**Background**
Builders of small inspection ROVs and large model boats need an electric underwater thruster that bolts to their frame and runs from the battery and speed controller that they already carry. It works in fresh and salt water, often over sand and near lost fishing line.

**Goals**
- 8 kgf (78 N) of thrust ahead at 33 V, for 452 W of input.
- At least 45 N astern.
- Work from a 24 to 33 V supply, through the vehicle's reversible three-phase controller. The controller reads no position sensor and is limited to 20 A.
- Run 500 hours between changes of wearing parts. A workshop with ordinary tools and a bearing puller must be able to change them without cutting the lead.

**Constraints**
- Sealed to IP68 at 50 m.
- No longer than 175 mm, and inside a 115 mm circle square to the thrust, not counting the lead.
- No more than 1 kg without the lead.
- Mounts on a flat face of the vehicle with two M4 screws, 12 mm apart along the thrust.
- The lead reaches a controller 0.8 m away.
- Withstands a sideways push or knock of 150 N on its body.
- Rinsed in fresh water after use in the sea.
- 1,000 a year. The works cost should stay near €230, with little money tied up in tooling.

The designer's answer:

**78 N through a small circle**

I start with the water. An open propeller of 80 mm needs an ideal 78 × √(78 / (2 × 1000 × 0.00503)) = 217 W for 78 N. In a duct of the same bore that does not let the jet contract, the figure is ½ × 78 × √(78 / (1000 × 0.00503)) = 154 W. To match that in the open I need twice the disc area, a 113 mm propeller, which fills the 115 mm circle and leaves no room for a mount. So it gets a duct: 80 mm bore, 88 mm outside, 42 mm long. Water enters it from either end, so both ends have the same rounded lip.

At 75% motor efficiency, 452 W leaves about 340 W at the shaft, so the propeller must turn 45% of it into ideal jet power. I aim for 3,600 rpm, which makes the torque 340 / (2π × 60) = 0.9 N m. At the controller's 20 A it is about 1.3 N m, and I size the drive for that.

**Keeping sea and sand from the motor**

A flooded motor needs no shaft seal, but sand would work into a magnet gap of 0.4 mm. A magnetic coupling through a closed wall keeps the motor dry without rubbing seals. At 30 mm diameter and 40 kPa of shear it needs 1.3 / (2π × 0.015² × 40,000) = 23 mm of magnets, plus two wet bearings of 6 mm. Less the 14.5 mm that seals and shield take, that makes a 158 mm thruster about 178 mm long, past the limit of 175 mm, and the second magnet set works against the cost aim. I choose a dry pod with two 6 × 16 × 5 pressure lip seals, grease between them and an acetal shield in front against grit and line. The seals are rated 10 bar at 1.5 m/s; the water gives 5 bar and the 5.98 mm shaft runs at 1.1 m/s.

A gearbox would allow a smaller motor. At 4 to 1, though, a 14-pole motor runs at 1,680 Hz instead of 420 Hz, with more iron loss, and gears with their bearings work against the cost aim. I drive directly. A bought frameless set with a 24 mm rotor and a 50 mm stack gives 0.9 N m at 0.9 / (2π × 0.012² × 0.05) = 20 kPa of gap shear, a modest figure. At 135 rpm/V it would spin at 4,450 rpm unloaded on 33 V, which leaves room for 3,600 under load.

About 70 W heats the winding. The stator is bonded in an aluminium can and its rear end sits in an end bell. Both lie 0.1 mm inside the wetted shell, in heat paste. Over 5,800 mm² at 1 W/m K that film costs 70 × 0.0001 / 0.0058 = 1.2 K. I estimate the winding at 35 K above the water, still to be tested.

**The way out for the thrust**

Ahead, the hub pushes a 2.5 mm cross pin in the shaft. The shaft pushes a circlip, which pushes the front 626 bearing against a flanged keeper with three M2.5 screws in the seal carrier. Water pressure on the shaft adds 0.5 × 28 = 14 N, so the path sees 92 N. The circlip's groove has 2.2 mm² of wall, so it bears 42 MPa. Astern, the hub pushes the cone nut, and the bearing rests on the carrier's own shoulder. With some 2.6 kN of dynamic rating against an equivalent load near 140 N, the front bearing's calculated life exceeds 20,000 hours. The rear 626 floats against a wave washer.

The pin passes torque to the hub at about 21 MPa at peak. The shaft's weakest section in torsion is at the pin's hole, at 1,300 / (π × 5.94³ / 16 − 2.48 × 5.94² / 6) = 49 MPa nominal.

Pod and duct must be tied together and to the vehicle. One casting with vanes would do both, but its die ties up money at 1,000 a year, and the bores and seats still need machining. I use four identical milled bars on the duct, each with two M3 screws, and four 5 mm stainless standoffs from bars to pod. Every bar has the two M4 holes at 12 mm, so the builder can mount the thruster on any of its four sides.

The standoffs are sized by the knock. 150 N on the dome, 66.5 mm behind them, makes 10 N m. At worst the push points along two opposite standoffs, which take it as 9,975 / 88 = 113 N at each outer end. With a quarter of the thrust on top that is 133 N, and over 21 mm of free length it bends a 5 mm rod to 133 × 21 / 12.3 = 227 MPa. Cold-drawn 316 has 400 MPa of proof strength. In the pod a close, bonded socket 6 mm deep takes the bending before it reaches the M4 × 0.5 thread.

**Metal from bar, one mould**

At this volume I turn the carrier, shell, can, bell, keeper and cable penetrator from 6061-T6, and the nozzle from tube. The wetted ones are anodised. Shaft, standoffs and cone nut are 316. The propeller's twisted blades would be slow to mill, so it gets the only mould, in PA6-GF30. No blade overlaps the next along the axis, so a plain two-plate tool opens.

The shell seals on two 1.5 mm O-rings in 1.2 mm of room, a 20% squeeze, with the fine thread behind them on the dry side. Its thinnest sealing wall, 1.8 mm, sees 0.5 × 23 / 1.8 = 6 MPa of hoop stress at 50 m, so threads and handling set the wall. The shell screws home on the bell and clamps bell and can to the carrier. One 2 mm key locates the stator and takes its torque.

A metre of 7 mm three-core cable enters through a potted penetrator. A 3 mm band of jacket is stripped inside the resin so that water cannot creep along the cores. Inside, the cores end in a socket held under the keeper's flange. The plug stands on the winding and enters the socket as the can goes home, so no loose lead lies near the rotor.

**Putting it together, and apart**

Cable, penetrator, seals and shield go into the bare carrier first, then the shaft with its front bearing, and the keeper. The entry is potted. The can with its stator goes on before there is a magnet to pull it aside; the rotor follows on a mandrel, then rear bearing, bell and shell. Pin, propeller, cone nut, standoffs and bars come next, and the nozzle last.

For service, nozzle, propeller and pin come off. The shell unscrews behind the bars, and bell, rear bearing, rotor, can and keeper follow in turn. The shaft then draws out with its front bearing. The rotor is held only by key and circlip, and the cable stays whole.

**Check against the brief**

- 78 N ahead at 33 V and 452 W: to be tested; it rests on the 75% and 45% efficiencies above.
- 45 N astern: to be tested; I estimate 55 N.
- 24 to 33 V, sensorless controller: met by the motor's three phases; thrust falls with the voltage. 20 A: missed except as a short peak, since the phase connector is rated 15 A continuous and 30 A peak; full power at 33 V draws 452 / 33 = 13.7 A. A fouled propeller can hold the controller at its limit, so plug and socket must become a pair rated 20 A continuous; whether one fits under the keeper has to be worked out.
- 500 hours: met for the bearings by calculation; to be tested for the seals.
- Service without cutting the lead: the lead stays whole, but the pressed-in shield and seals must be hooked out of the nose and renewed, which is to be tested. A damaged cable, however, means a new penetrator and new solder joints.
- IP68 at 50 m: seals rated at twice the pressure; each pod is still to be leak tested.
- Length: met, 158 mm. Circle: met, 101.5 mm over the bars' corners. The lead leaves sideways and needs room for its bend.
- Mass: a tally of the pieces comes to 850 g, under 1 kg; to be weighed.
- M4 mount at 12 mm: met. Lead: met, about 1 m.
- 150 N knock: to be tested. The standoffs hold it by the sum above if bars and duct stay stiff; the weak spot is the mounted bar, with walls of only 0.75 mm beside its nut recess.
- Salt water: to be tested. Stainless sits in anodised aluminium with no anode, so it relies on an unbroken film, thread locker and the rinse.
- €230: not costed. The bought motor set, catalogue bearings and seals, turned metal and single mould serve it.

The duct has no grille, so fingers and line can reach the blades. The vehicle's isolator must be opened before anyone handles it. A warning on the duct and in the instructions says so, and tells swimmers to keep away from a running thruster. On the duct it is laser-marked in 3 mm letters between the bars, on two opposite sides, so that one faces away from the vehicle whichever bar is mounted. The laser is set to bleach only the black dye, since the anodised film must stay whole against salt; the marking therefore has no shape in the model. I leave the duct open because a grille tight enough for fingers would take thrust, and the 78 N has none to spare.

The model that follows still has the 15 A connector, which holds up its release.

design.py (build123d, millimetres) builds the pieces and their assembly, and ends with product, the parts list, where each made piece names the folder of its shop programs. Its other words: bodies: what moves as one, the first standing still; joins: how the copies of a body hold; joints: a tree, each at 0 in the pose drawn; flexible: thin and springy; cables: drawn only; order: each copy with the way it comes from, and how far; show: about six seconds of the product at work; stands: false if it is held, hung or bolted down; mounted: what a wall, door or bench holds; part_of: the larger machine; in_place: wound, tied or threaded where it sits; carries: the load of its use; yearly: how many are made in a year; spec: the ratings, loads, sizes and flows of such a product; drives: what moves each axis.

FILE: design.py
"""Ducted underwater thruster: 8 kgf at 33 V, a brushless motor in a dry pod, direct drive."""
import math
from collections import namedtuple

from build123d import *


# A name that ends in _x is a station along the axis, from the nozzle's outlet toward the dome.
# Angles turn about the axis, from the top toward the viewer.
length = 158
edge_break = 0.2
lead_in, small_lead_in = 0.5, 0.3
carbide_point, twist_point = 140, 118
Thread = namedtuple("Thread", "d pitch")

# Nozzle
nozzle_d, nozzle_bore, nozzle_l = 88, 80, 42
lip_r, bell_r = 1, 4
axis_z = nozzle_d / 2
nozzle_thread = Thread(3, 0.5)
screw_xs, screw_l = (9.5, 34), 8

# Bars
bar_count = 4
bar_angles = [45 + k * 360 / bar_count for k in range(bar_count)]
bar_x, bar_l, bar_w, bar_t = 0.5, 73.5, 10.5, 6.5
bar_nose_r, bar_corner_r = 5, 0.5
bar_top_r = nozzle_d / 2 + bar_t
screw_clear_d, screw_cbore_d, screw_cbore_depth = 3.4, 6, 3
mount_thread, mount_xs = Thread(4, 0.7), (47, 59)  # for the vehicle's M4 screws, 12 apart
nut_recess_d, nut_recess_depth = 9, 4.5
nut_crown_bore, nut_crown_lip = 4, 0.3  # the lock nut's nylon ring lies under its rolled crown
bar_socket_d, bar_socket_depth = 5.1, 0.5

# Standoffs, of cold-drawn bar (400 MPa proof)
standoff_x, standoff_d = 68.5, 5
standoff_socket_d, standoff_socket_depth = 5.05, 6  # a close, bonded socket takes the bending off the thread
foot_thread, foot_l, foot_relief_w = Thread(4, 0.5), 4.5, 1
foot_tap_depth, foot_drill_depth = 11.25, 12  # blind and flat-bottomed, short of the dry room
stud_thread, stud_l = Thread(3, 0.5), 5.5  # through the nut's nylon ring, and under the bar's mounting face
stud_runout = 1

# Pod
pod_d = 46
nose_x, nose_d = 34, 19
cone_x, seam_x = 62, 74.5
seam_gap = 0.15  # the shell screws home on the end bell, and so clamps bell and can to the carrier
shell_x, dome_x = seam_x + seam_gap, length - pod_d / 2
shell_bore, shell_dome_x, dome_drill_d, dome_drill_x = 41, 135.5, 21, 153

# Pod joint: two O-rings 40 x 1.5, squeezed 20%, ahead of a fine thread
cord_d = 1.5
land_bore, land_d, land_end_x = 42.4, 42.3, 81.5
ring_groove_d, ring_groove_w, ring_groove_xs = 40, 2, (75.5, 78.5)
ring_lead_l, ring_lead_angle = 1.2, 20
pod_thread, pod_thread_x, pod_relief_d = Thread(42, 1), 83, 40.4
shell_relief_x, shell_relief_w = 88.5, 2
carrier_end_x = 88

# Shaft seals: two pressure seals 6 x 16 x 5 with grease between them, behind a shield that keeps out grit and line
seal_d, seal_w, seal_lip_d, seal_oversize = 16, 5, 5.5, 0.2
seal_xs = (36, 42.5)
spacer_d, spacer_bore = 15.9, 9.5
shield_x, shield_plug_d, shield_bore = 33, 16.1, 6.4
web_x, web_bore = seal_xs[1] + seal_w, 7

# Bearings 626: the front one takes the thrust both ways, the rear one floats
bearing_bore, bearing_d, bearing_w = 6, 19, 6
inner_ring_d, outer_ring_bore, dust_cap_d, dust_cap_drop = 10.2, 10.8, 15, 0.3
ball_d, ball_circle_d, race_play = 3.5, 12.5, 0.08
front_bearing_x, rear_bearing_x = 51, 143.5
bearing_seat_d, shoulder_bore, clip_room_x = 19.02, 16, 49.5
wave_d, wave_bore, wave_t, wave_gap, wave_press = 18.6, 15.4, 0.25, 1, 0.05

# Keeper: its tube holds the front bearing and walls the cores off from the shaft, its flange shuts the wiring room
passage_x, passage_d = 60, 19.4
room_x, room_d = 79, 37
keeper_x, keeper_d, keeper_flange_d, keeper_flange_t = front_bearing_x + bearing_w, 18.94, 36.6, 2.5
keeper_end_x = room_x + keeper_flange_t
keeper_thread, keeper_screw_l, keeper_screw_r, keeper_screw_angles = Thread(2.5, 0.45), 8, 14.5, (-30, 90, 210)
keeper_clear_d, keeper_head_d, keeper_tap_depth, keeper_drill_depth = 2.7, 5.6, 6.2, 6.9

# Phase connector: the socket floats by its ears under the keeper, and the plug on the stator enters it as the can goes home
socket_x, socket_r, socket_w, socket_t, socket_l, socket_play = 77, 12.6, 13.4, 5.4, 6, 0.4
ear_w, ear_t, sleeve_d, sleeve_l = 17.4, 1.9, 3, 3.3
plug_gap, plug_nose_l, plug_wall, pole_pitch, pole_d = 0.5, 4.5, 0.7, 3.5, 1.5
socket_poles = (-1, 0, 1)
chute_x, chute_w, chute_r = 67, 10, 15.5
gallery_x, gallery_w, gallery_r, gallery_corner_r = 72.5, 13, 16, 3.3

# Motor: frameless, 12 slots and 14 poles, its winding potted and 1 mm or more from the housing all round
stack_x, stack_l = 89, 50
stack_end_x = stack_x + stack_l
stator_d, stator_bore, yoke_t, tooth_w, shoe_t, slot_gap, slots = 38, 24.8, 1.7, 2.8, 0.7, 1.6, 12
coil_bore, coil_d, coil_gap, coil_overhang, coil_corner_r = 26.4, 34.2, 0.3, 3, 2.5
terminal_ring_d, terminal_ring_bore, terminal_ring_t = 33, 16, 1
terminal_ring_x = stack_x - coil_overhang - terminal_ring_t
rotor_d, rotor_core_d, rotor_bore, poles, magnet_gap = 24, 20, 8, 14, 0.8
rotor_hub_d, rotor_rim_bore, rotor_spoke_w, rotor_spokes = 12.4, 16.4, 1.2, 7

# Motor can and end bell: they carry the stator, and shed its heat to the shell through a film of paste
pilot_x, pilot_d, pilot_end_play = 83, 37.94, 0.5
can_d, can_bore, can_head_bore, can_end_x = 40.8, 38.03, 36.2, 125
bell_dome_x, bell_end_x, bell_vent_d, bell_corner = 135.3, 152, 14, 1
stator_key_angle, stator_keyway_depth, key_play = 90, 0.8, 0.05  # one key clocks stator, can and carrier, and takes the torque

# Shaft
shaft_x, shaft_d = 5.7, 10
nut_thread, nut_relief_w = Thread(4, 0.7), 1.1
nut_x, nut_seat_d, track_lead_l = 11.7, 5.4, 0.8  # the cone nut locks on this shoulder, so its pull never reaches the hub or the pin
track_d, chrome_um = 5.94, 20  # 5.98 (f7) with the hard chrome on which the seals run
journal_d, rotor_seat_d = 6.005, 7.98  # k5, and a slip fit
abutment_d, abutment_l = 8.5, 1.5
shaft_end_x = rear_bearing_x + bearing_w
front_clip_groove_d, front_clip_groove_w, front_clip_t = 5.7, 0.8, 0.7  # DIN 471, 6 x 0.7
rotor_clip_groove_d, rotor_clip_groove_w, rotor_clip_t = 7.6, 0.9, 0.8  # DIN 471, 8 x 0.8
key_x, key_l, key_w, keyway_depth = 130, 12, 2, 1.2  # DIN 6885 A, 2 x 2 x 12
pin_x, pin_d, pin_l, pin_hole_d = 30, 2.5, 12, 2.48

# Propeller: right-handed, so that turning about +x drives the water out past the cone; its tips clear the bore by 1
prop_d, blades, prop_angle = 78, 3, 96
hub_x, hub_l, hub_d, hub_bore, draft = 12, 20, 15.4, 6, 0.6
blade_land = 0.9
parting_overrun, shut_off = 0.06, 3  # of the chord, and degrees
# A blade's sections: distance from the axis, the trailing and the leading edge (across, and station), thickness and camber
Blade = namedtuple("Blade", "span trail trail_x lead lead_x thick camber")
blade_rows = [
    Blade(5, -3.7, 13.3, 5.2, 30.5, 3.2, 0.2),
    Blade(12, -6.6, 13.5, 7.5, 31, 2.8, 0.5),
    Blade(20, -9.5, 13.8, 9.5, 30.3, 2.4, 0.7),
    Blade(30, -12.6, 14.4, 12, 28, 1.9, 0.7),
    Blade(40, -15.6, 15.3, 14.8, 24.5, 1.3, 0.5),
]
pocket_r, pocket_w, pocket_depth, pocket_arc, pocket_angles = 5.2, 2, 12, 22, (60, 120, 240, 300)  # from the drive pin, clear of its slot's flanks
pin_slot_play, pin_slot_lead_in = 0.3, 0.8
pin_slot_l = pin_l + 1  # takes the longest pin of ISO 2338, a little off centre
slot_floor_x = pin_x - pin_d / 2  # ahead the hub bears on the pin, astern on the cone nut, with room between to swell

# Cone nut
cone_tip_x, cone_tip_d, cone_base_d, cone_flank_r = 0.3, 2.6, 9.4, 26
cone_shoulder_x, cone_shoulder_d, cone_nose_r = 1.8, 5.2, 3
flange_d, flange_t = 10.5, 0.8
tommy_x, tommy_d, tommy_angle = 2.7, 2, 64
cone_tap_depth, cone_drill_depth = 7.1, 8.2

# Cable entry: an M10 x 1 port with an O-ring 8.5 x 1.5
entry_x, entry_angle, entry_face_r, entry_spot_d = 66.5, -90, 22, 14.4
entry_thread, entry_l, entry_tap_depth, entry_drill_depth = Thread(10, 1), 6.5, 8.6, 16.5
port_d, port_depth, neck_d, entry_ring_bore = 11.2, 2.2, 8.8, 8.5
gland_d, gland_l, gland_bore, gland_af, gland_flat_l = 14, 16, 7.2, 12, 6
# The jacket runs on through the cup's floor, where an O-ring round it dams the resin. Above the dam a band of the
# jacket is stripped, so that the resin grips each core and no water creeps along them
cup_d, cup_depth = 9.4, 14
band_depth, band_l, jacket_depth = 8, 3, 18.5

# Cable: a metre of 3 x 1.5 mm2 with thin-walled cores in polyurethane, in a tied coil
cable_d, core_d, core_circle_r, core_bend_r = 7, 2, 1.2, 6
core_splay = 20  # degrees by which the outer cores fan out to their poles
tie_at, tie_along, tie_up = Vector(177, 101.5, 46.5), Vector(0.75, -0.42, 0.51), Vector(-0.18, 0.61, 0.77)
tie_w, tie_t, tie_head = 2.8, 1, (4.5, 6.5, 6)
coil_turns = [
    [(91, 82, 20), (123, 92, 19), (152, 100, 30)],
    [(186, 78, 49), (182, 56, 52), (149, 38, 45), (120, 47, 34), (106, 64, 17), (110, 93, 10), (156, 112, 24)],
    [(194, 83, 53), (191, 55, 59), (154, 33, 54), (118, 36, 42), (101, 52, 31), (101, 82, 26), (123, 103, 22), (150, 106, 29)],
    [(187, 84, 58), (180, 57, 63), (151, 41, 58), (123, 40, 51), (100, 49, 39), (90, 67, 32), (114, 109, 20), (149, 113, 33)],
]
tail_l = 17
core_tips = [(208, 88, 71), (204, 84, 72), (206, 86, 69)]
tip_way, tinned_d, tinned_l = Vector(0.75, -0.52, 0.41), 1.5, 4

# A corner of a turned outline: its station and diameter, a 45 degree chamfer on it, and the
# radius of the arc that leads to it (positive if it bulges away from the axis).
P = namedtuple("P", "x d chamfer arc", defaults=(0, 0))


def chamfered(corners):
    """The outline with each chamfer as two plain corners."""
    out = []
    for k, p in enumerate(corners):
        if not p.chamfer:
            out.append(p)
            continue
        for q in (corners[k - 1], corners[(k + 1) % len(corners)]):
            share = p.chamfer / math.hypot(q.x - p.x, (q.d - p.d) / 2)
            out.append(P(p.x + share * (q.x - p.x), p.d + share * (q.d - p.d)))
    return out


def half_section(corners, datum=0, plane=Plane.XY):
    """The sketch of a turned piece, with the station `datum` at its origin."""
    points = chamfered(corners)
    with BuildSketch(plane) as sketch:
        with BuildLine():
            for a, b in zip(points, points[1:] + points[:1]):
                ends = (a.x - datum, a.d / 2), (b.x - datum, b.d / 2)
                if b.arc:
                    RadiusArc(*ends, b.arc if b.x > a.x else -b.arc)
                else:
                    Line(*ends)
        make_face()
    return sketch.sketch


ALONG_Z = Plane(origin=(0, 0, 0), x_dir=(0, 0, 1), z_dir=(0, -1, 0))
FROM_FACE = (Align.CENTER, Align.CENTER, Align.MIN)
INTO_FACE = (Align.CENTER, Align.CENTER, Align.MAX)


def ring_section(x, width, outer_d, inner_d, datum=0, plane=Plane.XY):
    """The sketch of a plain ring or groove."""
    return half_section([P(x, inner_d), P(x, outer_d), P(x + width, outer_d), P(x + width, inner_d)], datum, plane)


def point_l(d, angle=carbide_point):
    """The length of a drill's point."""
    return d / 2 / math.tan(math.radians(angle / 2))


def tap_drill(thread):
    return round(thread.d - thread.pitch, 2)


def relief_d(thread):
    return round(thread.d - 1.5 * thread.pitch, 1)


def radial(angle, x, r):
    """A place at radius r from the axis, its z pointing outward."""
    return Rot(angle, 0, 0) * Pos(x, 0, r)


# Outlines of the turned pieces
lip_centre_r, bell_centre_r = nozzle_d / 2 - lip_r, nozzle_bore / 2 + bell_r
lip_slope = math.asin((bell_centre_r - lip_centre_r) / (bell_r - lip_r))
bell_l = lip_r + (bell_r - lip_r) * math.cos(lip_slope)
lip_join_x, lip_join_d = lip_r * (1 - math.cos(lip_slope)), 2 * (lip_centre_r - lip_r * math.sin(lip_slope))
NOZZLE = [
    P(0, 2 * lip_centre_r, arc=-lip_r), P(lip_r, nozzle_d, arc=lip_r), P(nozzle_l - lip_r, nozzle_d),
    P(nozzle_l, 2 * lip_centre_r, arc=lip_r), P(nozzle_l - lip_join_x, lip_join_d, arc=-lip_r),
    P(nozzle_l - bell_l, nozzle_bore, arc=-bell_r), P(bell_l, nozzle_bore), P(lip_join_x, lip_join_d, arc=-bell_r),
]

CARRIER_CONE = [P(nose_x, nose_d), P(cone_x, pod_d)]
CARRIER_SPIGOT = [
    P(seam_x, pod_d, edge_break), P(seam_x, land_d), P(land_end_x - edge_break, land_d), P(land_end_x, pod_thread.d),
    P(carrier_end_x, pod_thread.d, 0.7),
]
CARRIER_REAR_BORE = [
    P(carrier_end_x, stator_d, small_lead_in), P(pilot_x - pilot_end_play, stator_d), P(pilot_x - pilot_end_play, room_d),
    P(room_x, room_d), P(room_x, passage_d, small_lead_in), P(passage_x, passage_d), P(passage_x - lead_in, bearing_seat_d),
    P(front_bearing_x, bearing_seat_d), P(front_bearing_x, shoulder_bore), P(clip_room_x, shoulder_bore), P(clip_room_x, web_bore),
]
CARRIER_SEAL_BORE = [P(web_x, web_bore), P(web_x, seal_d), P(nose_x, seal_d, lead_in)]

shell_floor_d = math.sqrt(shell_bore**2 - 4 * (bell_end_x - shell_dome_x) ** 2)
SHELL_OUTSIDE = [P(shell_x, pod_d, edge_break), P(dome_x, pod_d), P(length, 0, arc=pod_d / 2)]
SHELL_BORE = [
    P(dome_drill_x, 0), P(dome_drill_x, dome_drill_d), P(bell_end_x, dome_drill_d), P(bell_end_x, shell_floor_d),
    P(shell_dome_x, shell_bore, arc=shell_bore / 2), P(shell_relief_x, shell_bore), P(shell_relief_x, pod_thread.d), P(pod_thread_x, pod_thread.d),
    P(pod_thread_x - lead_in, land_bore), P(shell_x + ring_lead_l, land_bore),
    P(shell_x, land_bore + 2 * ring_lead_l * math.tan(math.radians(ring_lead_angle))),
]

CAN_OUTSIDE = [P(pilot_x, pilot_d, small_lead_in), P(carrier_end_x, pilot_d), P(carrier_end_x, can_d, edge_break), P(can_end_x, can_d, edge_break)]
CAN_BORE = [P(can_end_x, can_bore, small_lead_in), P(stack_x, can_bore), P(stack_x, can_head_bore), P(pilot_x, can_head_bore)]

bell_end_d = math.sqrt(can_d**2 - 4 * (bell_end_x - bell_dome_x) ** 2)
wave_seat_x, skirt_x = shaft_end_x + wave_gap, stack_end_x + pilot_end_play
BELL_OUTSIDE = [P(can_end_x, can_d, edge_break), P(bell_dome_x, can_d), P(bell_end_x, bell_end_d, arc=can_d / 2)]
BELL_BORE = [
    P(bell_end_x, bell_vent_d), P(wave_seat_x, bell_vent_d), P(wave_seat_x, bearing_seat_d), P(rear_bearing_x, bearing_seat_d, lead_in),
    P(rear_bearing_x, can_head_bore, bell_corner), P(skirt_x, can_head_bore), P(skirt_x, can_bore), P(can_end_x, can_bore, small_lead_in),
]

KEEPER_OUTSIDE = [P(keeper_x, keeper_d, small_lead_in), P(room_x, keeper_d), P(room_x, keeper_flange_d, small_lead_in), P(keeper_end_x, keeper_flange_d)]
KEEPER_BORE = [P(keeper_end_x, shoulder_bore), P(keeper_x, shoulder_bore)]

SHAFT_FRONT = [
    P(shaft_x, 0), P(shaft_x, nut_thread.d, lead_in), P(nut_x, nut_thread.d), P(nut_x, nut_seat_d), P(nut_x + track_lead_l, track_d),
    P(front_bearing_x, track_d), P(front_bearing_x, journal_d), P(keeper_x, journal_d),
    P(keeper_x, abutment_d), P(keeper_x + abutment_l, abutment_d), P(keeper_x + abutment_l, shaft_d, lead_in),
]
SHAFT_REAR = [
    P(stack_x, shaft_d, edge_break), P(stack_x, rotor_seat_d), P(rear_bearing_x, rotor_seat_d, 0.3),
    P(rear_bearing_x, journal_d), P(shaft_end_x, journal_d, lead_in), P(shaft_end_x, 0),
]
SHAFT_GROOVES = [
    (nut_x - nut_relief_w, nut_relief_w, shaft_d, relief_d(nut_thread)),
    (front_bearing_x - front_clip_groove_w, front_clip_groove_w, shaft_d, front_clip_groove_d),
    (stack_end_x, rotor_clip_groove_w, shaft_d, rotor_clip_groove_d),
]

standoff_foot_r = pod_d / 2 - standoff_socket_depth
standoff_l = nozzle_d / 2 + bar_socket_depth - standoff_foot_r
STANDOFF = [
    P(-foot_l, 0), P(-foot_l, foot_thread.d, lead_in), P(0, foot_thread.d), P(0, standoff_d, edge_break),
    P(standoff_l, standoff_d, edge_break), P(standoff_l, stud_thread.d), P(standoff_l + stud_l, stud_thread.d, 0.35), P(standoff_l + stud_l, 0),
]

CONE_OUTSIDE = [
    P(cone_tip_x, 0), P(cone_tip_x, cone_tip_d), P(cone_shoulder_x, cone_shoulder_d, arc=cone_nose_r),
    P(nut_x - flange_t, cone_base_d, arc=cone_flank_r), P(nut_x - flange_t, flange_d, edge_break), P(nut_x, flange_d),
]
CONE_BORE = [
    P(nut_x, nut_thread.d, edge_break), P(nut_x - cone_tap_depth, nut_thread.d), P(nut_x - cone_tap_depth, tap_drill(nut_thread)),
    P(nut_x - cone_drill_depth, tap_drill(nut_thread)), P(nut_x - cone_drill_depth - point_l(tap_drill(nut_thread), twist_point), 0),
]

GLAND_OUTSIDE = [P(-entry_l, entry_thread.d, 0.7), P(0, entry_thread.d), P(0, gland_d, edge_break), P(gland_l, gland_d, lead_in)]
cup_floor = gland_l - cup_depth
GLAND_BORE = [P(gland_l, cup_d, small_lead_in), P(cup_floor, cup_d), P(cup_floor, gland_bore), P(-entry_l, gland_bore, lead_in)]

spacer_x = seal_xs[0] + seal_w
spacer_l = seal_xs[1] - spacer_x
SPACER = [P(0, spacer_bore), P(0, spacer_d, edge_break), P(spacer_l, spacer_d), P(spacer_l, spacer_bore)]
SHIELD = [
    P(shield_x, shield_bore), P(shield_x, nose_d), P(nose_x, nose_d), P(nose_x, shield_plug_d),
    P(seal_xs[0], shield_plug_d, small_lead_in), P(seal_xs[0], shield_bore),
]


def make_nozzle():
    with BuildPart() as nozzle:
        revolve(half_section(NOZZLE), Axis.X)
        with Locations(*[radial(a, x, nozzle_d / 2) for a in bar_angles for x in screw_xs]):
            Hole(nozzle_thread.d / 2, bar_t)
    return nozzle.part


def make_bar():
    """The outer face is z = 0, and the rounded end x = 0."""
    with BuildPart() as bar:
        with BuildSketch() as plan:
            Rectangle(bar_l, bar_w, align=(Align.MIN, Align.CENTER))
            fillet(plan.vertices().group_by(Axis.X)[-1], bar_corner_r)
        extrude(amount=-bar_t - 1)
        chamfer(bar.edges().group_by(Axis.Z)[-1].filter_by_position(Axis.X, 1, bar_l + 1), edge_break)
        with BuildSketch(Plane.XZ):  # rounded end
            Rectangle(bar_nose_r, bar_nose_r, align=(Align.MIN, Align.MAX))
            with Locations((bar_nose_r, -bar_nose_r)):
                Circle(bar_nose_r, mode=Mode.SUBTRACT)
        extrude(amount=bar_w, both=True, mode=Mode.SUBTRACT)
        with BuildSketch(Plane.YZ), Locations((0, -bar_top_r)):  # seat on the nozzle
            Circle(nozzle_d / 2)
        extrude(amount=bar_l, mode=Mode.SUBTRACT)
        with Locations(*[(x - bar_x, 0) for x in screw_xs]):
            CounterBoreHole(screw_clear_d / 2, screw_cbore_d / 2, screw_cbore_depth)
            CounterSinkHole(screw_clear_d / 2, screw_cbore_d / 2 + edge_break, counter_sink_angle=90)
        with Locations(*[(x - bar_x, 0) for x in mount_xs]):
            CounterSinkHole(mount_thread.d / 2, mount_thread.d / 2 + small_lead_in, counter_sink_angle=90)
        with Locations((standoff_x - bar_x, 0)):
            CounterBoreHole(screw_clear_d / 2, nut_recess_d / 2, nut_recess_depth)
            CounterSinkHole(screw_clear_d / 2, nut_recess_d / 2 + edge_break, counter_sink_angle=90)
        with Locations((standoff_x - bar_x, 0, bar_socket_depth - bar_t)):
            Cylinder(bar_socket_d / 2, bar_t, align=INTO_FACE, mode=Mode.SUBTRACT)
    return bar.part


def make_standoff():
    with BuildPart() as standoff:
        revolve(half_section(STANDOFF, plane=ALONG_Z))
        revolve(ring_section(-foot_relief_w, foot_relief_w, standoff_d, relief_d(foot_thread), plane=ALONG_Z), mode=Mode.SUBTRACT)
    return standoff.part


def keeper_screws(x):
    """The places of the keeper's screws, their z toward the dome."""
    return [radial(a, x, keeper_screw_r) * Rot(0, 90, 0) for a in keeper_screw_angles]


def key_plane(datum):
    """The floor of the stator's keyway, with the middle of its key at the origin."""
    return Plane(radial(stator_key_angle, pilot_x + key_l / 2 - datum, stator_d / 2 - stator_keyway_depth))


def make_seal_carrier():
    """The nose is x = 0."""
    with BuildPart() as carrier:
        revolve(half_section(CARRIER_CONE + CARRIER_SPIGOT + CARRIER_REAR_BORE + CARRIER_SEAL_BORE, nose_x), Axis.X)
        grooves = [(x, ring_groove_w, pod_d, ring_groove_d) for x in ring_groove_xs] + [(land_end_x, pod_thread_x - land_end_x, pod_d, pod_relief_d)]
        for groove in grooves:
            revolve(ring_section(*groove, nose_x), Axis.X, mode=Mode.SUBTRACT)
        with Locations(*[radial(a, standoff_x - nose_x, pod_d / 2) for a in bar_angles]):
            CounterBoreHole(foot_thread.d / 2, standoff_socket_d / 2, standoff_socket_depth, foot_tap_depth)
            CounterSinkHole(tap_drill(foot_thread) / 2, standoff_socket_d / 2 + small_lead_in, foot_drill_depth, 90)
        with Locations(*keeper_screws(room_x - nose_x)):
            Cylinder(keeper_thread.d / 2, keeper_tap_depth, align=INTO_FACE, mode=Mode.SUBTRACT)
            Cylinder(tap_drill(keeper_thread) / 2, keeper_drill_depth, align=INTO_FACE, mode=Mode.SUBTRACT)
        with Locations(radial(entry_angle, entry_x - nose_x, entry_face_r)):
            Cylinder(entry_spot_d / 2, pod_d / 2, align=FROM_FACE, mode=Mode.SUBTRACT)
            CounterBoreHole(entry_thread.d / 2, port_d / 2, port_depth, entry_tap_depth)
            CounterSinkHole(tap_drill(entry_thread) / 2, port_d / 2 + small_lead_in, entry_drill_depth, 90)
        with BuildSketch(Plane.YZ.offset(chute_x - nose_x)):  # chute for the cores
            RectangleRounded(chute_r, chute_w, gallery_corner_r, align=(Align.MIN, Align.CENTER))
        extrude(amount=room_x - chute_x, mode=Mode.SUBTRACT)
        with BuildSketch(Plane.YZ.offset(gallery_x - nose_x)):  # gallery for their sleeved joints
            RectangleRounded(gallery_r, gallery_w, gallery_corner_r, align=(Align.MIN, Align.CENTER))
        extrude(amount=room_x - gallery_x, mode=Mode.SUBTRACT)
        with BuildSketch(Plane.YZ.offset(socket_x - nose_x)), Locations((socket_r, 0)):  # pocket for the socket's ears
            SlotOverall(ear_w + socket_play, socket_t + socket_play, rotation=90)
        extrude(amount=room_x - socket_x, mode=Mode.SUBTRACT)
        with BuildSketch(key_plane(nose_x)):  # notch for the stator's key
            SlotOverall(key_l + 2 * pilot_end_play, key_w + key_play)
        extrude(amount=2 * key_w, mode=Mode.SUBTRACT)
    return carrier.part


def make_pod_shell():
    """The mouth is x = 0."""
    with BuildPart() as shell:
        revolve(half_section(SHELL_OUTSIDE + SHELL_BORE, shell_x), Axis.X)
        revolve(ring_section(shell_relief_x, shell_relief_w, land_bore, dome_drill_d, shell_x), Axis.X, mode=Mode.SUBTRACT)
    return shell.part


def make_motor_can():
    """The stator is bonded in it, against the shoulder at the plug's end; the pilot's end is x = 0"""
    with BuildPart() as can:
        revolve(half_section(CAN_OUTSIDE + CAN_BORE, pilot_x), Axis.X)
        with BuildSketch(key_plane(pilot_x)), Locations((-key_w / 2, 0)):  # slot for the stator's key
            SlotOverall(key_l + key_w + key_play, key_w + key_play)
        extrude(amount=2 * key_w, both=True, mode=Mode.SUBTRACT)
    return can.part


def make_end_bell():
    """It slides over the stator and the rear bearing, and off them again; the mouth is x = 0"""
    with BuildPart() as bell:
        revolve(half_section(BELL_OUTSIDE + BELL_BORE, can_end_x), Axis.X)
    return bell.part


def make_bearing_keeper():
    """The face that bears on the outer ring is x = 0"""
    with BuildPart() as keeper:
        revolve(half_section(KEEPER_OUTSIDE + KEEPER_BORE, keeper_x), Axis.X)
        with Locations(*keeper_screws(keeper_end_x - keeper_x)):
            CounterSinkHole(keeper_clear_d / 2, keeper_head_d / 2, 2 * keeper_flange_t, 90)
        with BuildSketch(Plane.YZ.offset(room_x - keeper_x)), Locations((socket_r, 0)):  # window for the socket
            SlotOverall(socket_w + socket_play, socket_t + socket_play, rotation=90)
        extrude(amount=keeper_flange_t, mode=Mode.SUBTRACT)
    return keeper.part


def make_shaft():
    """The threaded tip is x = 0."""
    with BuildPart() as shaft:
        revolve(half_section(SHAFT_FRONT + SHAFT_REAR, shaft_x), Axis.X)
        for groove in SHAFT_GROOVES:
            revolve(ring_section(*groove, shaft_x), Axis.X, mode=Mode.SUBTRACT)
        with Locations(*[radial(a, pin_x - shaft_x, track_d / 2) for a in (0, 180)]):  # chamfered, to pass the seals' lips
            CounterSinkHole(pin_hole_d / 2, pin_d / 2 + small_lead_in, counter_sink_angle=90)
        with BuildSketch(Plane.XY.offset(rotor_bore / 2 - keyway_depth)), Locations((key_x - shaft_x, 0)):
            SlotOverall(key_l, key_w)
        extrude(amount=key_w, mode=Mode.SUBTRACT)
    return shaft.part


def blade_curve(row, side):
    """The three control points of a blade section's face (-1), mean line (0) or back (1), as (x, across)."""
    chord = math.hypot(row.lead - row.trail, row.lead_x - row.trail_x)
    steep = chord / (row.lead - row.trail)
    rise = row.camber * steep + side * (row.thick * steep - blade_land) / 2
    shift = side * blade_land / 2 - hub_x
    middle = (row.trail_x + row.lead_x) / 2 + shift + 2 * rise, (row.trail + row.lead) / 2
    return (row.trail_x + shift, row.trail), middle, (row.lead_x + shift, row.lead)


def blade_plane(row):
    return Plane(origin=(0, 0, row.span), x_dir=(1, 0, 0), z_dir=(0, 0, -1))


def make_blade():
    with BuildPart() as blade:
        for row in blade_rows:
            face, back = blade_curve(row, -1), blade_curve(row, 1)
            with BuildSketch(blade_plane(row)):
                with BuildLine():
                    Bezier(*face)
                    Line(face[2], back[2])
                    Bezier(*back[::-1])
                    Line(back[0], face[0])
                make_face()
        loft()
        Cylinder(prop_d / 2, 4 * hub_l, rotation=(0, 90, 0), mode=Mode.INTERSECT)
    return blade.part


def behind_blade():
    """The room from a blade's mean surface to beyond the hub's inlet end, which the mould's core fills."""
    back = hub_l + 2
    with BuildPart() as room:
        for row in blade_rows:
            mean = [Vector(point) for point in blade_curve(row, 0)]
            trail, middle, lead = ((1 - u) ** 2 * mean[0] + 2 * u * (1 - u) * mean[1] + u**2 * mean[2] for u in (-parting_overrun, 0.5, 1 + parting_overrun))
            with BuildSketch(blade_plane(row)):
                with BuildLine():
                    Bezier(trail, 2 * middle - (trail + lead) / 2, lead)
                    Polyline(lead, (back, lead.Y), (back, trail.Y - (back - trail.X) * math.tan(math.radians(shut_off))), trail)
                make_face()
        loft()
    return room.part


def hub_cone(taper):
    with BuildPart() as cone:
        with BuildSketch(Plane.YZ):
            Circle(hub_d / 2)
        extrude(amount=hub_l, taper=taper)
    return cone.part


BLADE_TURNS = [Rot(k * 360 / blades, 0, 0) for k in range(blades)]


def make_propeller():
    """The hub's outlet face is x = 0. Behind each blade the hub's draft runs the other way."""
    with BuildPart() as back_draft:
        add(behind_blade())
        add(hub_cone(draft), mode=Mode.SUBTRACT)
    with BuildPart() as propeller:
        add(hub_cone(-draft))
        with Locations(*BLADE_TURNS):
            add(back_draft.part, mode=Mode.SUBTRACT)
            add(make_blade())
        with BuildSketch(Plane.YZ):
            Circle(hub_bore / 2)
        extrude(amount=hub_l, mode=Mode.SUBTRACT)
        inlet_face = Plane.YZ.offset(hub_l)
        with Locations(inlet_face):
            CounterSinkHole(hub_bore / 2 - small_lead_in, hub_bore / 2 + small_lead_in, 1, 90)
        for angle in pocket_angles:
            with BuildSketch(inlet_face):
                SlotArc(Edge.make_circle(pocket_r, start_angle=0, end_angle=pocket_arc), pocket_w, rotation=90 + angle - pocket_arc / 2)
            extrude(amount=-pocket_depth, taper=draft, mode=Mode.SUBTRACT)
        with BuildSketch(inlet_face):  # slot for the drive pin
            Rectangle(pin_d + pin_slot_play, pin_slot_l)
        extrude(amount=slot_floor_x - hub_x - hub_l, taper=draft, mode=Mode.SUBTRACT)
        with BuildSketch(inlet_face):  # its lead-in, which finds the pin
            RectangleRounded(pin_d + pin_slot_play + 2 * pin_slot_lead_in, pin_slot_l + 2 * small_lead_in, 1.2)
        extrude(amount=-pin_slot_lead_in - edge_break, taper=45, mode=Mode.SUBTRACT)
    return propeller.part


def make_cone_nut():
    """The face that seats on the shaft is x = 0."""
    with BuildPart() as nut:
        revolve(half_section(CONE_OUTSIDE + CONE_BORE, nut_x), Axis.X)
        with Locations((tommy_x - nut_x, 0)):
            Hole(tommy_d / 2)
    return nut.part


def make_penetrator():
    """The face that seats on the carrier is z = 0"""
    with BuildPart() as gland:
        revolve(half_section(GLAND_OUTSIDE + GLAND_BORE, plane=ALONG_Z))
        revolve(ring_section(-port_depth, port_depth, gland_d, neck_d, plane=ALONG_Z), mode=Mode.SUBTRACT)
        with Locations((0, 0, gland_l)), PolarLocations(gland_af / 2, 2):
            Box(gland_d, gland_d, gland_flat_l, align=(Align.MIN, Align.CENTER, Align.MAX), mode=Mode.SUBTRACT)
    return gland.part


def make_seal_spacer():
    """Keeps the grease chamber open between the seals"""
    with BuildPart() as spacer:
        revolve(half_section(SPACER, plane=ALONG_Z))
    return spacer.part


def make_seal_shield():
    """Pressed into the carrier's nose, and captive behind the hub; the face toward the hub is z = 0"""
    with BuildPart() as shield:
        revolve(half_section(SHIELD, shield_x, ALONG_Z))
    return shield.part


# Bought parts, each along z


def make_nozzle_screw():
    with BuildPart() as screw:
        revolve(half_section([P(-screw_l, 0), P(-screw_l, 3, 0.35), P(0, 3), P(0, 5.5), P(3, 5.5, 0.25), P(3, 0)], plane=ALONG_Z))
        with BuildSketch(Plane.XY.offset(3)):
            RegularPolygon(2.5 / 2, 6, major_radius=False)
        extrude(amount=-1.65, mode=Mode.SUBTRACT)
    return screw.part


def make_keeper_screw():
    head_h = (keeper_head_d - keeper_thread.d) / 2
    outline = [P(-keeper_screw_l, 0), P(-keeper_screw_l, keeper_thread.d, 0.25), P(-head_h, keeper_thread.d), P(0, keeper_head_d), P(0, 0)]
    with BuildPart() as screw:
        revolve(half_section(outline, plane=ALONG_Z))
        with BuildSketch():
            RegularPolygon(1.5 / 2, 6, major_radius=False)
        extrude(amount=-1.1, mode=Mode.SUBTRACT)
    return screw.part


def make_lock_nut():
    with BuildPart() as nut:
        with BuildSketch():
            RegularPolygon(5.5 / 2, 6, major_radius=False)
        extrude(amount=2.4)
        revolve(half_section([P(0, 0), P(0, 6.5, 0.5), P(2.4, 6.5, 0.5), P(2.4, 0)], plane=ALONG_Z), mode=Mode.INTERSECT)
        revolve(half_section([P(2.4, 0), P(2.4, 5.2), P(4, 5.2, 0.4), P(4, 0)], plane=ALONG_Z))
        with Locations((0, 0, 4)):
            CounterBoreHole(stud_thread.d / 2, nut_crown_bore / 2, nut_crown_lip)
    return nut.part


def make_drive_pin():
    with BuildPart() as pin:
        Cylinder(pin_d / 2, pin_l, align=FROM_FACE)
        chamfer(pin.edges().filter_by(GeomType.CIRCLE), edge_break)
    return pin.part


def make_key():
    with BuildPart() as key:
        with BuildSketch():
            SlotOverall(key_l, key_w)
        extrude(amount=key_w)
    return key.part


def make_inner_ring():
    with BuildPart() as ring:
        revolve(ring_section(0, bearing_w, inner_ring_d, bearing_bore, plane=ALONG_Z))
        chamfer(ring.edges().filter_by(GeomType.CIRCLE).sort_by(SortBy.RADIUS)[:2], 0.3)
        with Locations((0, 0, bearing_w / 2)):  # raceway
            Torus(ball_circle_d / 2, ball_d / 2 + race_play, mode=Mode.SUBTRACT)
    return ring.part


def make_outer_ring():
    """With its dust caps, and its row of balls as one ring"""
    with BuildPart() as ring:
        revolve(ring_section(0, bearing_w, bearing_d, outer_ring_bore, plane=ALONG_Z))
        chamfer(ring.edges().filter_by(GeomType.CIRCLE).sort_by(SortBy.RADIUS)[-2:], 0.3)
        with Locations((0, 0, 0), (0, 0, bearing_w)):
            Cylinder(dust_cap_d / 2, 2 * dust_cap_drop, mode=Mode.SUBTRACT)
        with Locations((0, 0, bearing_w / 2)):
            Torus(ball_circle_d / 2, ball_d / 2)
    return ring.part


def make_o_ring(bore):
    with BuildPart() as ring:
        Torus((bore + cord_d) / 2, cord_d / 2)
    return ring.part


def make_lip_seal():
    """A pressure seal, with a short lip on a thick heel. Its open side, toward the water, is z = 0."""
    outline = [
        P(0, seal_d - 3), P(0, seal_d + seal_oversize), P(seal_w, seal_d + seal_oversize, 0.3),
        P(seal_w, 6.4), P(2.4, 6.4), P(1.5, seal_lip_d),
        P(0.8, 6.8), P(0.8, 9), P(seal_w - 2, 9), P(seal_w - 2, seal_d - 3),
    ]
    with BuildPart() as seal:
        revolve(half_section(outline, plane=ALONG_Z))
    return seal.part


def make_circlip(groove_d, back, thick, lug_d):
    """A retaining ring as it sits in its groove: `back` is its greatest width."""
    eye_r, gap = groove_d / 2 + lug_d / 2 + 0.1, 0.6
    with BuildPart() as clip:
        with BuildSketch():
            with Locations((-back / 5, 0)):
                Circle(groove_d / 2 + back * 0.8)
            Circle(groove_d / 2, mode=Mode.SUBTRACT)
            with PolarLocations(eye_r, 2, -math.degrees((lug_d + gap) / 2 / eye_r), math.degrees((lug_d + gap) / eye_r), endpoint=True):
                Circle(lug_d / 2)
                Circle(lug_d / 4, mode=Mode.SUBTRACT)
            Rectangle(groove_d, gap + 0.2, align=(Align.MIN, Align.CENTER), mode=Mode.SUBTRACT)
        extrude(amount=thick)
    return clip.part


def make_wave_washer():
    """Three waves with a gap, drawn a little higher than it sits."""
    swing = (wave_gap - wave_t) / 2 + wave_press
    with BuildPart() as washer:
        for angle in range(10, 351, 10):
            with BuildSketch(Plane.XZ.rotated((0, 0, angle))):
                with Locations(((wave_d + wave_bore) / 4, wave_gap / 2 + swing * math.sin(math.radians(3 * angle)))):
                    Rectangle((wave_d - wave_bore) / 2, wave_t)
        loft()
    return washer.part


def make_stator():
    with BuildPart() as stator:
        with BuildSketch():
            Circle(stator_d / 2)
            Circle(stator_d / 2 - yoke_t, mode=Mode.SUBTRACT)
            with PolarLocations(stator_bore / 2, slots):
                Rectangle((stator_d - stator_bore - yoke_t) / 2, tooth_w, align=(Align.MIN, Align.CENTER))
            Circle(stator_bore / 2 + shoe_t)
            Circle(stator_bore / 2, mode=Mode.SUBTRACT)
            with PolarLocations(stator_bore / 2, slots, 180 / slots):
                Rectangle(3 * shoe_t, slot_gap, mode=Mode.SUBTRACT)
        extrude(amount=stack_l)
        chamfer(stator.edges().filter_by(GeomType.CIRCLE).sort_by(SortBy.RADIUS)[-2:], 0.3)
        with PolarLocations(stator_d / 2, 1, stator_key_angle + 180):  # keyway, behind a tooth
            Box(2 * stator_keyway_depth, key_w + key_play, stack_l, align=FROM_FACE, mode=Mode.SUBTRACT)
    return stator.part


def make_winding():
    """Twelve tooth coils and the terminal ring that joins them; z = 0 is the stack's front face."""
    coil_l = stack_l + 2 * coil_overhang
    with BuildPart() as coil:
        for r in (stator_bore / 2, stator_d / 2):
            with BuildSketch(Plane.YZ.offset(r)), Locations((0, stack_l / 2)):
                RectangleRounded(2 * r * math.tan(math.pi / slots) - coil_gap, coil_l, coil_corner_r)
        loft()
        revolve(ring_section(-coil_overhang, coil_l, coil_d, coil_bore, plane=ALONG_Z), mode=Mode.INTERSECT)
        Box(stator_d, tooth_w, stack_l, align=FROM_FACE, mode=Mode.SUBTRACT)
    with BuildPart() as winding:
        revolve(ring_section(terminal_ring_x, terminal_ring_t, terminal_ring_d, terminal_ring_bore, stack_x, ALONG_Z))
        with PolarLocations(0, slots):
            add(coil.part)
    return winding.part


def make_rotor():
    """Magnets on a spoked core."""
    with BuildPart() as rotor:
        with BuildSketch():
            Circle(rotor_d / 2)
            with PolarLocations(rotor_core_d / 2, poles):
                Rectangle(rotor_d, magnet_gap, align=(Align.MIN, Align.CENTER), mode=Mode.SUBTRACT)
            Circle(rotor_rim_bore / 2, mode=Mode.SUBTRACT)
            Circle(rotor_hub_d / 2)
            with PolarLocations(rotor_rim_bore / 4, rotor_spokes, 180):
                Rectangle(rotor_rim_bore / 2, rotor_spoke_w)
            Circle(rotor_bore / 2, mode=Mode.SUBTRACT)
            Rectangle(rotor_bore / 2 + key_w / 2, key_w, align=(Align.MAX, Align.CENTER), mode=Mode.SUBTRACT)
        extrude(amount=stack_l)
    return rotor.part


def plug_nose():
    """The sketch of the plug's nose, with the notch that keys it."""
    with BuildSketch() as nose:
        SlotOverall(socket_w - 2 * plug_wall, socket_t - 2 * plug_wall, rotation=90)
        with Locations((socket_t / 2 - plug_wall, pole_pitch / 2)):
            Rectangle(2 * plug_wall, 2 * plug_wall, mode=Mode.SUBTRACT)
        with GridLocations(0, pole_pitch, 1, 3):
            Circle(pole_d / 2, mode=Mode.SUBTRACT)
    return nose.sketch


def make_socket():
    """With the sleeves over its three soldered joints; its mouth is z = 0."""
    with BuildPart() as socket:
        with BuildSketch():
            SlotOverall(socket_w, socket_t, rotation=90)
        extrude(amount=-socket_l)
        extrude(plug_nose(), -plug_nose_l, mode=Mode.SUBTRACT)
        with BuildSketch():  # lead-in
            SlotOverall(socket_w - plug_wall, socket_t - plug_wall, rotation=90)
        extrude(amount=-lead_in, taper=45, mode=Mode.SUBTRACT)
        with BuildSketch(Plane.XY.offset(-socket_l)):
            SlotOverall(ear_w, socket_t, rotation=90)
        extrude(amount=ear_t)
        with Locations((0, 0, -socket_l)), GridLocations(0, pole_pitch, 1, 3):
            Cylinder(sleeve_d / 2, sleeve_l, align=INTO_FACE)
    return socket.part


def make_plug():
    """The root of its nose is z = 0, and its back lies on the terminal ring."""
    with BuildPart() as plug:
        with BuildSketch():
            SlotOverall(socket_w - 2 * plug_wall, socket_t - 2 * plug_wall, rotation=90)
        extrude(amount=-plug_nose_l)
        chamfer(plug.edges().group_by(Axis.Z)[0], lead_in)
        extrude(plug_nose(), -plug_nose_l, mode=Mode.INTERSECT)
        with BuildSketch():
            SlotOverall(socket_w, socket_t, rotation=90)
        extrude(amount=terminal_ring_x - socket_x - socket_l - plug_gap)
    return plug.part


def core_place(pole):
    """Where a core lies in the jacket: toward the dome, and upward."""
    turn = math.radians(120 * pole)
    return core_circle_r * math.cos(turn), core_circle_r * math.sin(turn)


def make_potting():
    """It fills the cup above the dam."""
    with BuildPart() as potting:
        revolve(ring_section(cup_floor + cord_d, cup_depth - cord_d, cup_d, cable_d, plane=ALONG_Z))
        with BuildSketch(Plane.XY.offset(gland_l - band_depth)):
            Circle(cable_d / 2)
            with Locations(*[core_place(pole) for pole in socket_poles]):
                Circle(core_d / 2, mode=Mode.SUBTRACT)
        extrude(amount=-band_l)
    return potting.part


# The four strands of the coil where the tie holds them, in the order of the cable
strand_drop = cable_d * math.sin(math.radians(60))
tie_strands = [(-strand_drop, cable_d / 2), (-strand_drop, -cable_d / 2), (0, 0), (cable_d, 0)]
tie_plane = Plane(origin=tie_at, x_dir=tie_along.cross(tie_up).cross(tie_along), z_dir=tie_along)


def make_cable_tie():
    corners = [tie_strands[k] for k in (0, 1, 3)]
    with BuildPart() as tie:
        with BuildSketch() as inside:
            Polygon(*corners, align=None)
            offset(amount=cable_d / 2)
        with BuildSketch():
            add(inside.sketch)
            offset(amount=tie_t)
        extrude(amount=tie_w / 2, both=True)
        with Locations((cable_d + 2, cable_d / 2 + 1.5)):
            Box(tie_head[1], tie_head[0], tie_head[2], rotation=(0, 0, -25))
        extrude(inside.sketch, tie_head[2], both=True, mode=Mode.SUBTRACT)
    return tie.part


AXIS = Pos(0, 0, axis_z)
SPIN = AXIS * Rot(prop_angle, 0, 0)
ENTRY = AXIS * radial(entry_angle, entry_x, entry_face_r)


def on_axis(x, base=AXIS):
    """The place of a part that is drawn along z."""
    return base * Pos(x, 0, 0) * Rot(0, 90, 0)


def spokes(xs, r):
    return [AXIS * radial(a, x, r) for a in bar_angles for x in xs]


def way(*steps):
    """Points of a cable on the frame, each with its direction if it has one."""
    return [["frame", *[[round(c, 2) for c in v] for v in step]] for step in steps]


INWARD, AFT = Vector(0, -1, 0), Vector(1, 0, 0)


def in_cup(depth, aft=0, up=0):
    """A point that far below the penetrator's rim."""
    return Vector(entry_x + aft, entry_face_r + gland_l - depth, axis_z + up)


def jacket_way():
    steps = [(in_cup(depth), -INWARD) for depth in (band_depth, -4)]
    for turn, strand in zip(coil_turns, tie_strands):
        steps += [(point,) for point in turn] + [(tie_plane.from_local_coords(strand), tie_along)]
    return way(*steps, (tie_plane.from_local_coords((*tie_strands[-1], tail_l)), tie_along))


def jacket_end_way():
    """The jacket below the stripped band, through the dam and the cup's floor."""
    return way(*[(in_cup(depth), INWARD) for depth in (band_depth + band_l, jacket_depth)])


def core_way(pole):
    """A core from the stripped band, round the chute, to the sleeve on its pole of the socket."""
    top = in_cup(band_depth, *core_place(pole))
    fan = AFT.rotate(Axis.Y, -pole * core_splay)
    centre = Vector(top.X, socket_r + core_bend_r, top.Z) + fan * core_bend_r
    bend = [(math.cos(a), math.sin(a)) for a in (0, math.pi / 4, math.pi / 2)]
    end = Vector(socket_x - sleeve_l, socket_r, axis_z + pole * pole_pitch)
    steps = [(top, INWARD), *[(centre + (INWARD * s - fan * c) * core_bend_r, INWARD * c + fan * s) for c, s in bend]]
    return way(*steps, *[(end, AFT)] * abs(pole))


def tail_way(k):
    """A core's free end, for the speed controller."""
    turn = math.radians(120 * k)
    across = tie_strands[-1][0] + core_circle_r * math.cos(turn), core_circle_r * math.sin(turn)
    return way((tie_plane.from_local_coords((*across, tail_l)), tie_along), (core_tips[k], tip_way))


def tinned_way(k):
    return way((core_tips[k], tip_way), (Vector(core_tips[k]) + tip_way * tinned_l, tip_way))


def thread(spec, male, start, end, axis=0):
    """A thread along x (axis 0) or z (axis 2) of its piece."""
    ends = [[at * (k == axis) for k in range(3)] for at in (start, end)]
    return {"male": male, "d": spec.d, "pitch": spec.pitch, "from": ends[0], "to": ends[1]}


def radial_thread(spec, angle, x, outer_r, inner_r):
    ends = [list(radial(angle, x, r).position) for r in (outer_r, inner_r)]
    return {"male": False, "d": spec.d, "pitch": spec.pitch, "from": ends[0], "to": ends[1]}


def outward(angle):
    return list(radial(angle, 0, 1).position)


def put(copies, side, travel):
    return {"put": copies if isinstance(copies, list) else [copies], "from": side, "travel": travel}


def made(folder, material, finish, *threads):
    return {"folder": folder, "material": material, "finish": finish, **({"threads": list(threads)} if threads else {})}

ALLOY, STAINLESS, BLACK = "aluminium 6061-T6", "stainless steel 316", "#1c1c1e anodised aluminium"
NOSE, DOME = [-1, 0, 0], [1, 0, 0]
CORE_COLOURS = ("red plastic", "white plastic", "black plastic")
MOTOR = "frameless brushless motor 38 x 50, 12 slots, 14 poles, 135 rpm/V, 33 V 452 W, potted class H winding, keyed 3-pole plug on its terminal ring"
KEY = {"bought": "parallel key DIN 6885 A 2 x 2 x 12", "material": STAINLESS, "finish": "stainless steel", "grams": 0.4}
thrust = 78

if __name__ == "__main__":
    bar, standoff, nozzle_screw, lock_nut = make_bar(), make_standoff(), make_nozzle_screw(), make_lock_nut()
    inner_ring, outer_ring, lip_seal, pod_ring = make_inner_ring(), make_outer_ring(), make_lip_seal(), make_o_ring(ring_groove_d)
    key, keeper_screw = make_key(), make_keeper_screw()
    bearing_xs = front_bearing_x, rear_bearing_x
    connector = on_axis(socket_x + socket_l, AXIS * Rot(entry_angle + 180, 0, 0) * Pos(0, 0, -socket_r))
    assembly = Compound(children=[
        AXIS * Pos(nose_x, 0, 0) * make_seal_carrier(),  # Seal carrier-1
        AXIS * Pos(shell_x, 0, 0) * make_pod_shell(),  # Pod shell-1
        AXIS * make_nozzle(),  # Nozzle-1
        *[place * bar for place in spokes([bar_x], bar_top_r)],  # Bar
        *[place * standoff for place in spokes([standoff_x], standoff_foot_r)],  # Standoff
        *[place * nozzle_screw for place in spokes(screw_xs, bar_top_r - screw_cbore_depth)],  # Nozzle screw
        *[place * lock_nut for place in spokes([standoff_x], bar_top_r - nut_recess_depth)],  # Lock nut
        SPIN * Pos(hub_x, 0, 0) * make_propeller(),  # Propeller-1
        AXIS * Rot(tommy_angle, 0, 0) * Pos(nut_x, 0, 0) * make_cone_nut(),  # Cone nut-1
        SPIN * Pos(shaft_x, 0, 0) * make_shaft(),  # Shaft-1
        SPIN * Pos(pin_x, 0, -pin_l / 2) * make_drive_pin(),  # Drive pin-1
        *[on_axis(x) * lip_seal for x in seal_xs],  # Lip seal
        on_axis(spacer_x) * make_seal_spacer(),  # Seal spacer-1
        on_axis(shield_x) * make_seal_shield(),  # Seal shield-1
        *[on_axis(x, SPIN) * inner_ring for x in bearing_xs],  # Bearing inner ring
        *[on_axis(x) * outer_ring for x in bearing_xs],  # Bearing outer ring
        on_axis(front_bearing_x - front_clip_t, SPIN) * make_circlip(front_clip_groove_d, 1.3, front_clip_t, 2.6),  # Bearing circlip-1
        AXIS * Pos(keeper_x, 0, 0) * make_bearing_keeper(),  # Bearing keeper-1
        *[AXIS * place * keeper_screw for place in keeper_screws(keeper_end_x)],  # Keeper screw
        SPIN * Pos(key_x, 0, rotor_bore / 2 - keyway_depth) * key,  # Rotor key-1
        on_axis(stack_x, SPIN) * make_rotor(),  # Rotor-1
        on_axis(stack_end_x, SPIN) * make_circlip(rotor_clip_groove_d, 1.5, rotor_clip_t, 3.1),  # Rotor circlip-1
        AXIS * Pos(pilot_x, 0, 0) * make_motor_can(),  # Motor can-1
        AXIS * key_plane(0).location * key,  # Stator key-1
        on_axis(stack_x) * make_stator(),  # Stator-1
        on_axis(stack_x) * make_winding(),  # Stator winding-1
        AXIS * Pos(can_end_x, 0, 0) * make_end_bell(),  # End bell-1
        on_axis(shaft_end_x) * make_wave_washer(),  # Wave washer-1
        *[on_axis(x + ring_groove_w / 2) * pod_ring for x in ring_groove_xs],  # Pod O-ring
        ENTRY * make_penetrator(),  # Penetrator-1
        ENTRY * Pos(0, 0, -port_depth / 2) * make_o_ring(entry_ring_bore),  # Penetrator O-ring-1
        ENTRY * Pos(0, 0, cup_floor + cord_d / 2) * make_o_ring(cable_d),  # Potting dam-1
        ENTRY * make_potting(),  # Potting-1
        connector * make_socket(),  # Phase socket-1
        connector * Pos(0, 0, plug_gap) * make_plug(),  # Phase plug-1
        tie_plane.location * make_cable_tie(),  # Cable tie-1
    ])

product = {
    "name": "Ducted underwater thruster, 8 kgf",
    "yearly": 1000,
    "pieces": {
        "Nozzle": made("nozzle", ALLOY, BLACK),
        "Bar": made("bar", ALLOY, BLACK),
        "Standoff": made("standoff", STAINLESS, "stainless steel", thread(foot_thread, True, -foot_l, -foot_relief_w, 2),
                         thread(stud_thread, True, standoff_l + stud_runout, standoff_l + stud_l, 2)),
        "Seal carrier": made("seal_carrier", ALLOY, BLACK, thread(pod_thread, True, pod_thread_x - nose_x, carrier_end_x - nose_x),
                             radial_thread(entry_thread, entry_angle, entry_x - nose_x, entry_face_r - port_depth, entry_face_r - entry_tap_depth),
                             *[radial_thread(foot_thread, a, standoff_x - nose_x, standoff_foot_r, pod_d / 2 - foot_tap_depth) for a in bar_angles]),
        "Pod shell": made("pod_shell", ALLOY, BLACK, thread(pod_thread, False, pod_thread_x - shell_x, shell_relief_x - shell_x)),
        "Motor can": made("motor_can", ALLOY, "aluminium"),
        "End bell": made("end_bell", ALLOY, "aluminium"),
        "Bearing keeper": made("bearing_keeper", ALLOY, "aluminium"),
        "Shaft": made("shaft", STAINLESS, "stainless steel", thread(nut_thread, True, 0, nut_x - nut_relief_w - shaft_x)),
        "Propeller": made("propeller", "PA6-GF30", "#1c1c1e plastic"),
        "Cone nut": made("cone_nut", STAINLESS, "stainless steel", thread(nut_thread, False, 0, -cone_tap_depth)),
        "Penetrator": made("penetrator", ALLOY, BLACK, thread(entry_thread, True, -entry_l, -port_depth, 2)),
        "Seal spacer": made("seal_spacer", "acetal (POM)", "white plastic"),
        "Seal shield": made("seal_shield", "acetal (POM)", "black plastic"),
        "Nozzle screw": {"bought": "ISO4762 M3x8", "material": STAINLESS, "finish": "stainless steel"},
        "Lock nut": {"bought": "ISO10511 M3", "material": STAINLESS, "finish": "stainless steel"},
        "Keeper screw": {"bought": "ISO10642 M2.5x8", "material": STAINLESS, "finish": "stainless steel"},
        "Drive pin": {"bought": "ISO2338 2.5x12", "material": STAINLESS, "finish": "stainless steel"},
        "Bearing inner ring": {"bought": "BEARING 626"},
        "Bearing outer ring": {"bought": "BEARING 626"},
        "Pod O-ring": {"bought": "ORING 40x1.5", "material": "rubber NBR"},
        "Penetrator O-ring": {"bought": "ORING 8.5x1.5", "material": "rubber NBR"},
        "Potting dam": {"bought": "ORING 7x1.5", "material": "rubber NBR"},
        "Lip seal": {"bought": "rotary shaft pressure seal 6 x 16 x 5, short FKM lip, stainless spring, rated 10 bar at 1.5 m/s", "material": "rubber FKM", "finish": "#5a3a2a rubber", "grams": 1.5},
        "Bearing circlip": {"bought": "circlip DIN 471 6 x 0.7, stainless", "material": "stainless spring steel 301", "finish": "stainless steel", "flexible": True, "grams": 0.1},
        "Rotor circlip": {"bought": "circlip DIN 471 8 x 0.8, stainless", "material": "stainless spring steel 301", "finish": "stainless steel", "flexible": True, "grams": 0.2},
        "Wave washer": {"bought": "wave spring washer with a gap, which clings in a 19 mm seat, free height 2, 25 N at 1", "material": "stainless spring steel 301", "finish": "stainless steel", "flexible": True, "grams": 0.15},
        "Rotor key": KEY,
        "Stator key": KEY,
        "Stator": {"bought": MOTOR, "material": "electrical steel M270-35A", "finish": "dark grey steel", "grams": 140},
        "Stator winding": {"bought": MOTOR, "material": "copper", "finish": "copper", "grams": 75},
        "Rotor": {"bought": MOTOR, "material": "steel C45", "finish": "nickel", "grams": 116},
        "Phase plug": {"bought": MOTOR, "material": "PA6", "finish": "yellow plastic", "grams": 1},
        "Phase socket": {"bought": "keyed 3-pole panel socket, 3.5 mm pitch, 15 A, 30 A peak, with sleeved solder cups", "material": "PA6", "finish": "yellow plastic", "grams": 1},
        "Potting": {"bought": "marine epoxy potting resin", "material": "epoxy", "finish": "black plastic", "grams": 0.6},
        "Cable tie": {"bought": "nylon cable tie 2.8 x 100", "material": "PA6", "finish": "#d8d8d4 plastic", "flexible": True, "grams": 0.3},
    },
    "bodies": {
        "frame": ["Seal carrier-1"],
        "propeller": ["Shaft-1", "Propeller-1", "Cone nut-1", "Drive pin-1", "Rotor-1", "Rotor key-1", "Rotor circlip-1",
                      "Bearing circlip-1", "Bearing inner ring-1", "Bearing inner ring-2"],
    },
    "joins": [
        ["Bearing inner ring-1", "Shaft-1", "press"], ["Bearing inner ring-2", "Shaft-1", "press"],
        ["Drive pin-1", "Shaft-1", "press"], ["Stator-1", "Motor can-1", "glue"], ["Stator key-1", "Motor can-1", "glue"],
        ["Lip seal-1", "Seal carrier-1", "press"], ["Lip seal-2", "Seal carrier-1", "press"], ["Seal shield-1", "Seal carrier-1", "press"],
        ["Potting-1", "Penetrator-1", "glue"],
        *[[f"Standoff-{k + 1}", "Seal carrier-1", "glue"] for k in range(bar_count)],
        ["Cone nut-1", "Shaft-1", "glue"],  # medium thread locker, which a tommy bar undoes
    ],
    "joints": [{"name": "propeller", "type": "hinge", "on": "frame", "moves": "propeller", "at": [front_bearing_x, 0, axis_z], "axis": [1, 0, 0]}],
    # Torque and speed are estimates: 0.071 N m an ampere, less 0.06 N m for iron and seals, gives 0.9 N m at 13.7 A and 1.3 N m at 20 A.
    # Of the 452 W, 340 reach the propeller at 3,600 rpm and 70 heat the winding, which then runs about 35 K above the water.
    "drives": [{"joint": "propeller", "by": ["Stator-1", "Rotor-1"], "rated": 0.9, "peak": 1.3, "speed": 3600 * 6, "brake": False}],
    # Supply: one rail, 24 to 33 V and 13.7 A (20 A peak), from the vehicle's battery through its fuse, isolator and
    # reversible sensorless speed controller, which stops the motor on loss of signal. The propeller has no guard:
    # the isolator is opened before it is handled, as the warning laser-marked on the duct says.
    # Motor: phases U, V, W on the red, white and black 1.5 mm2 cores, through the potted penetrator to the keyed
    # socket; the plug stands on the winding's terminal ring, so no lead lies loose.
    # There is no brake, encoder, sensor or board in the pod: the controller's current limit guards the winding.
    "cables": [
        {"d": cable_d, "finish": "#151515 plastic", "through": jacket_way()},
        {"d": cable_d, "finish": "#151515 plastic", "through": jacket_end_way()},
        *[{"d": core_d, "finish": colour, "through": tail_way(k)} for k, colour in enumerate(CORE_COLOURS)],
        *[{"d": tinned_d, "finish": "tin", "through": tinned_way(k)} for k in range(3)],
        *[{"d": core_d, "finish": colour, "through": core_way(pole)} for pole, colour in zip(socket_poles, CORE_COLOURS)],
    ],
    # The penetrator and all screws go in with medium thread locker, which also keeps the sea out of their threads.
    "order": [
        # The cable comes with its socket soldered, sleeved and tested. Its free end is drawn out through the port of the
        # empty carrier until the socket lies in its pocket; penetrator and dam are then slid down it.
        {"put": ["Seal carrier-1"]}, put("Phase socket-1", DOME, 20),
        {"group": "entry", "steps": [{"put": ["Penetrator-1"]}, put("Penetrator O-ring-1", outward(entry_angle + 180), 12)]},
        put("@entry", outward(entry_angle), 15), put("Potting dam-1", outward(entry_angle), 18),
        put("Lip seal-2", NOSE, 20), put("Seal spacer-1", NOSE, 15), put("Lip seal-1", NOSE, 15), put("Seal shield-1", NOSE, 10),
        {"group": "spindle", "steps": [
            {"put": ["Shaft-1"]}, put(["Bearing inner ring-1", "Bearing outer ring-1"], NOSE, 55), put("Bearing circlip-1", NOSE, 50),
        ]},
        put("@spindle", DOME, 95), put("Bearing keeper-1", DOME, 100),
        put([f"Keeper screw-{k + 1}" for k in range(len(keeper_screw_angles))], DOME, 75),
        {"put": ["Potting-1"], "in_place": "poured"}, put("Rotor key-1", outward(prop_angle), 25),
        {"group": "motor", "steps": [
            {"put": ["Motor can-1"]}, put("Stator key-1", outward(stator_key_angle), 10),
            put(["Stator-1", "Stator winding-1", "Phase plug-1"], DOME, 55),
        ]},
        # The can goes on before there is a magnet to pull it aside: pilot and key engage first, then the plug.
        put("@motor", DOME, 75),
        # A mandrel on the shaft's end and a foil in the air gap lead the rotor in. Only key and circlip hold it, so it draws off again.
        # The shaft's tip is backed up while the rear bearing is pressed on, and it lies in a vee while the drive pin is pressed in.
        put("Rotor-1", DOME, 65), put("Rotor circlip-1", DOME, 15), put(["Bearing inner ring-2", "Bearing outer ring-2"], DOME, 12),
        {"group": "bell", "steps": [{"put": ["End bell-1"]}, put("Wave washer-1", NOSE, 30)]},
        put("@bell", DOME, 30),
        # A strap wrench tightens the shell. The heat paste on can and bell, like the grease between the lip seals, is not drawn
        put("Pod O-ring-1", DOME, 80), put("Pod O-ring-2", DOME, 80), put("Pod shell-1", DOME, 85),
        put("Drive pin-1", outward(prop_angle), 20), put("Propeller-1", NOSE, 30), put("Cone nut-1", NOSE, 12),
        # Each standoff is run in by a stud driver, with retaining compound in its socket.
        *[put(f"{name}-{k + 1}", outward(a), 15) for k, a in enumerate(bar_angles) for name in ("Standoff", "Bar", "Lock nut")],
        put("Nozzle-1", NOSE, 50),
        *[put([f"Nozzle screw-{2 * k + 1}", f"Nozzle screw-{2 * k + 2}"], outward(a), 15) for k, a in enumerate(bar_angles)],
        {"put": ["Cable tie-1"], "in_place": "tied"},
    ],
    "show": [
        {"move": {"propeller": 180}, "seconds": 1},
        {"move": {"propeller": 1620}, "seconds": 3, "steady": True},
        {"move": {"propeller": 720}, "seconds": 2},
    ],
    "carries": [{"on": ["Propeller-1"], "newtons": thrust, "way": DOME}],
    "stands": False,
    "mounted": ["Bar-4"],
    "part_of": "underwater vehicle",
    "spec": {
        "grams": 850,
        "ip": 68,
        "volts": 33, "watts": 452, "mates": [["Bar-4", "M4"]],
        "loads": [
            {"on": "Propeller-1", "newtons": thrust, "way": DOME, "at": [pin_x, 0, axis_z]}, {"joint": "propeller", "newton_metres": 1.3},
            {"on": "Pod shell-1", "newtons": 150, "way": [0, 0, -1], "at": [dome_x, 0, axis_z + pod_d / 2]},  # a hand or a knock on the dome
        ],
    },
}
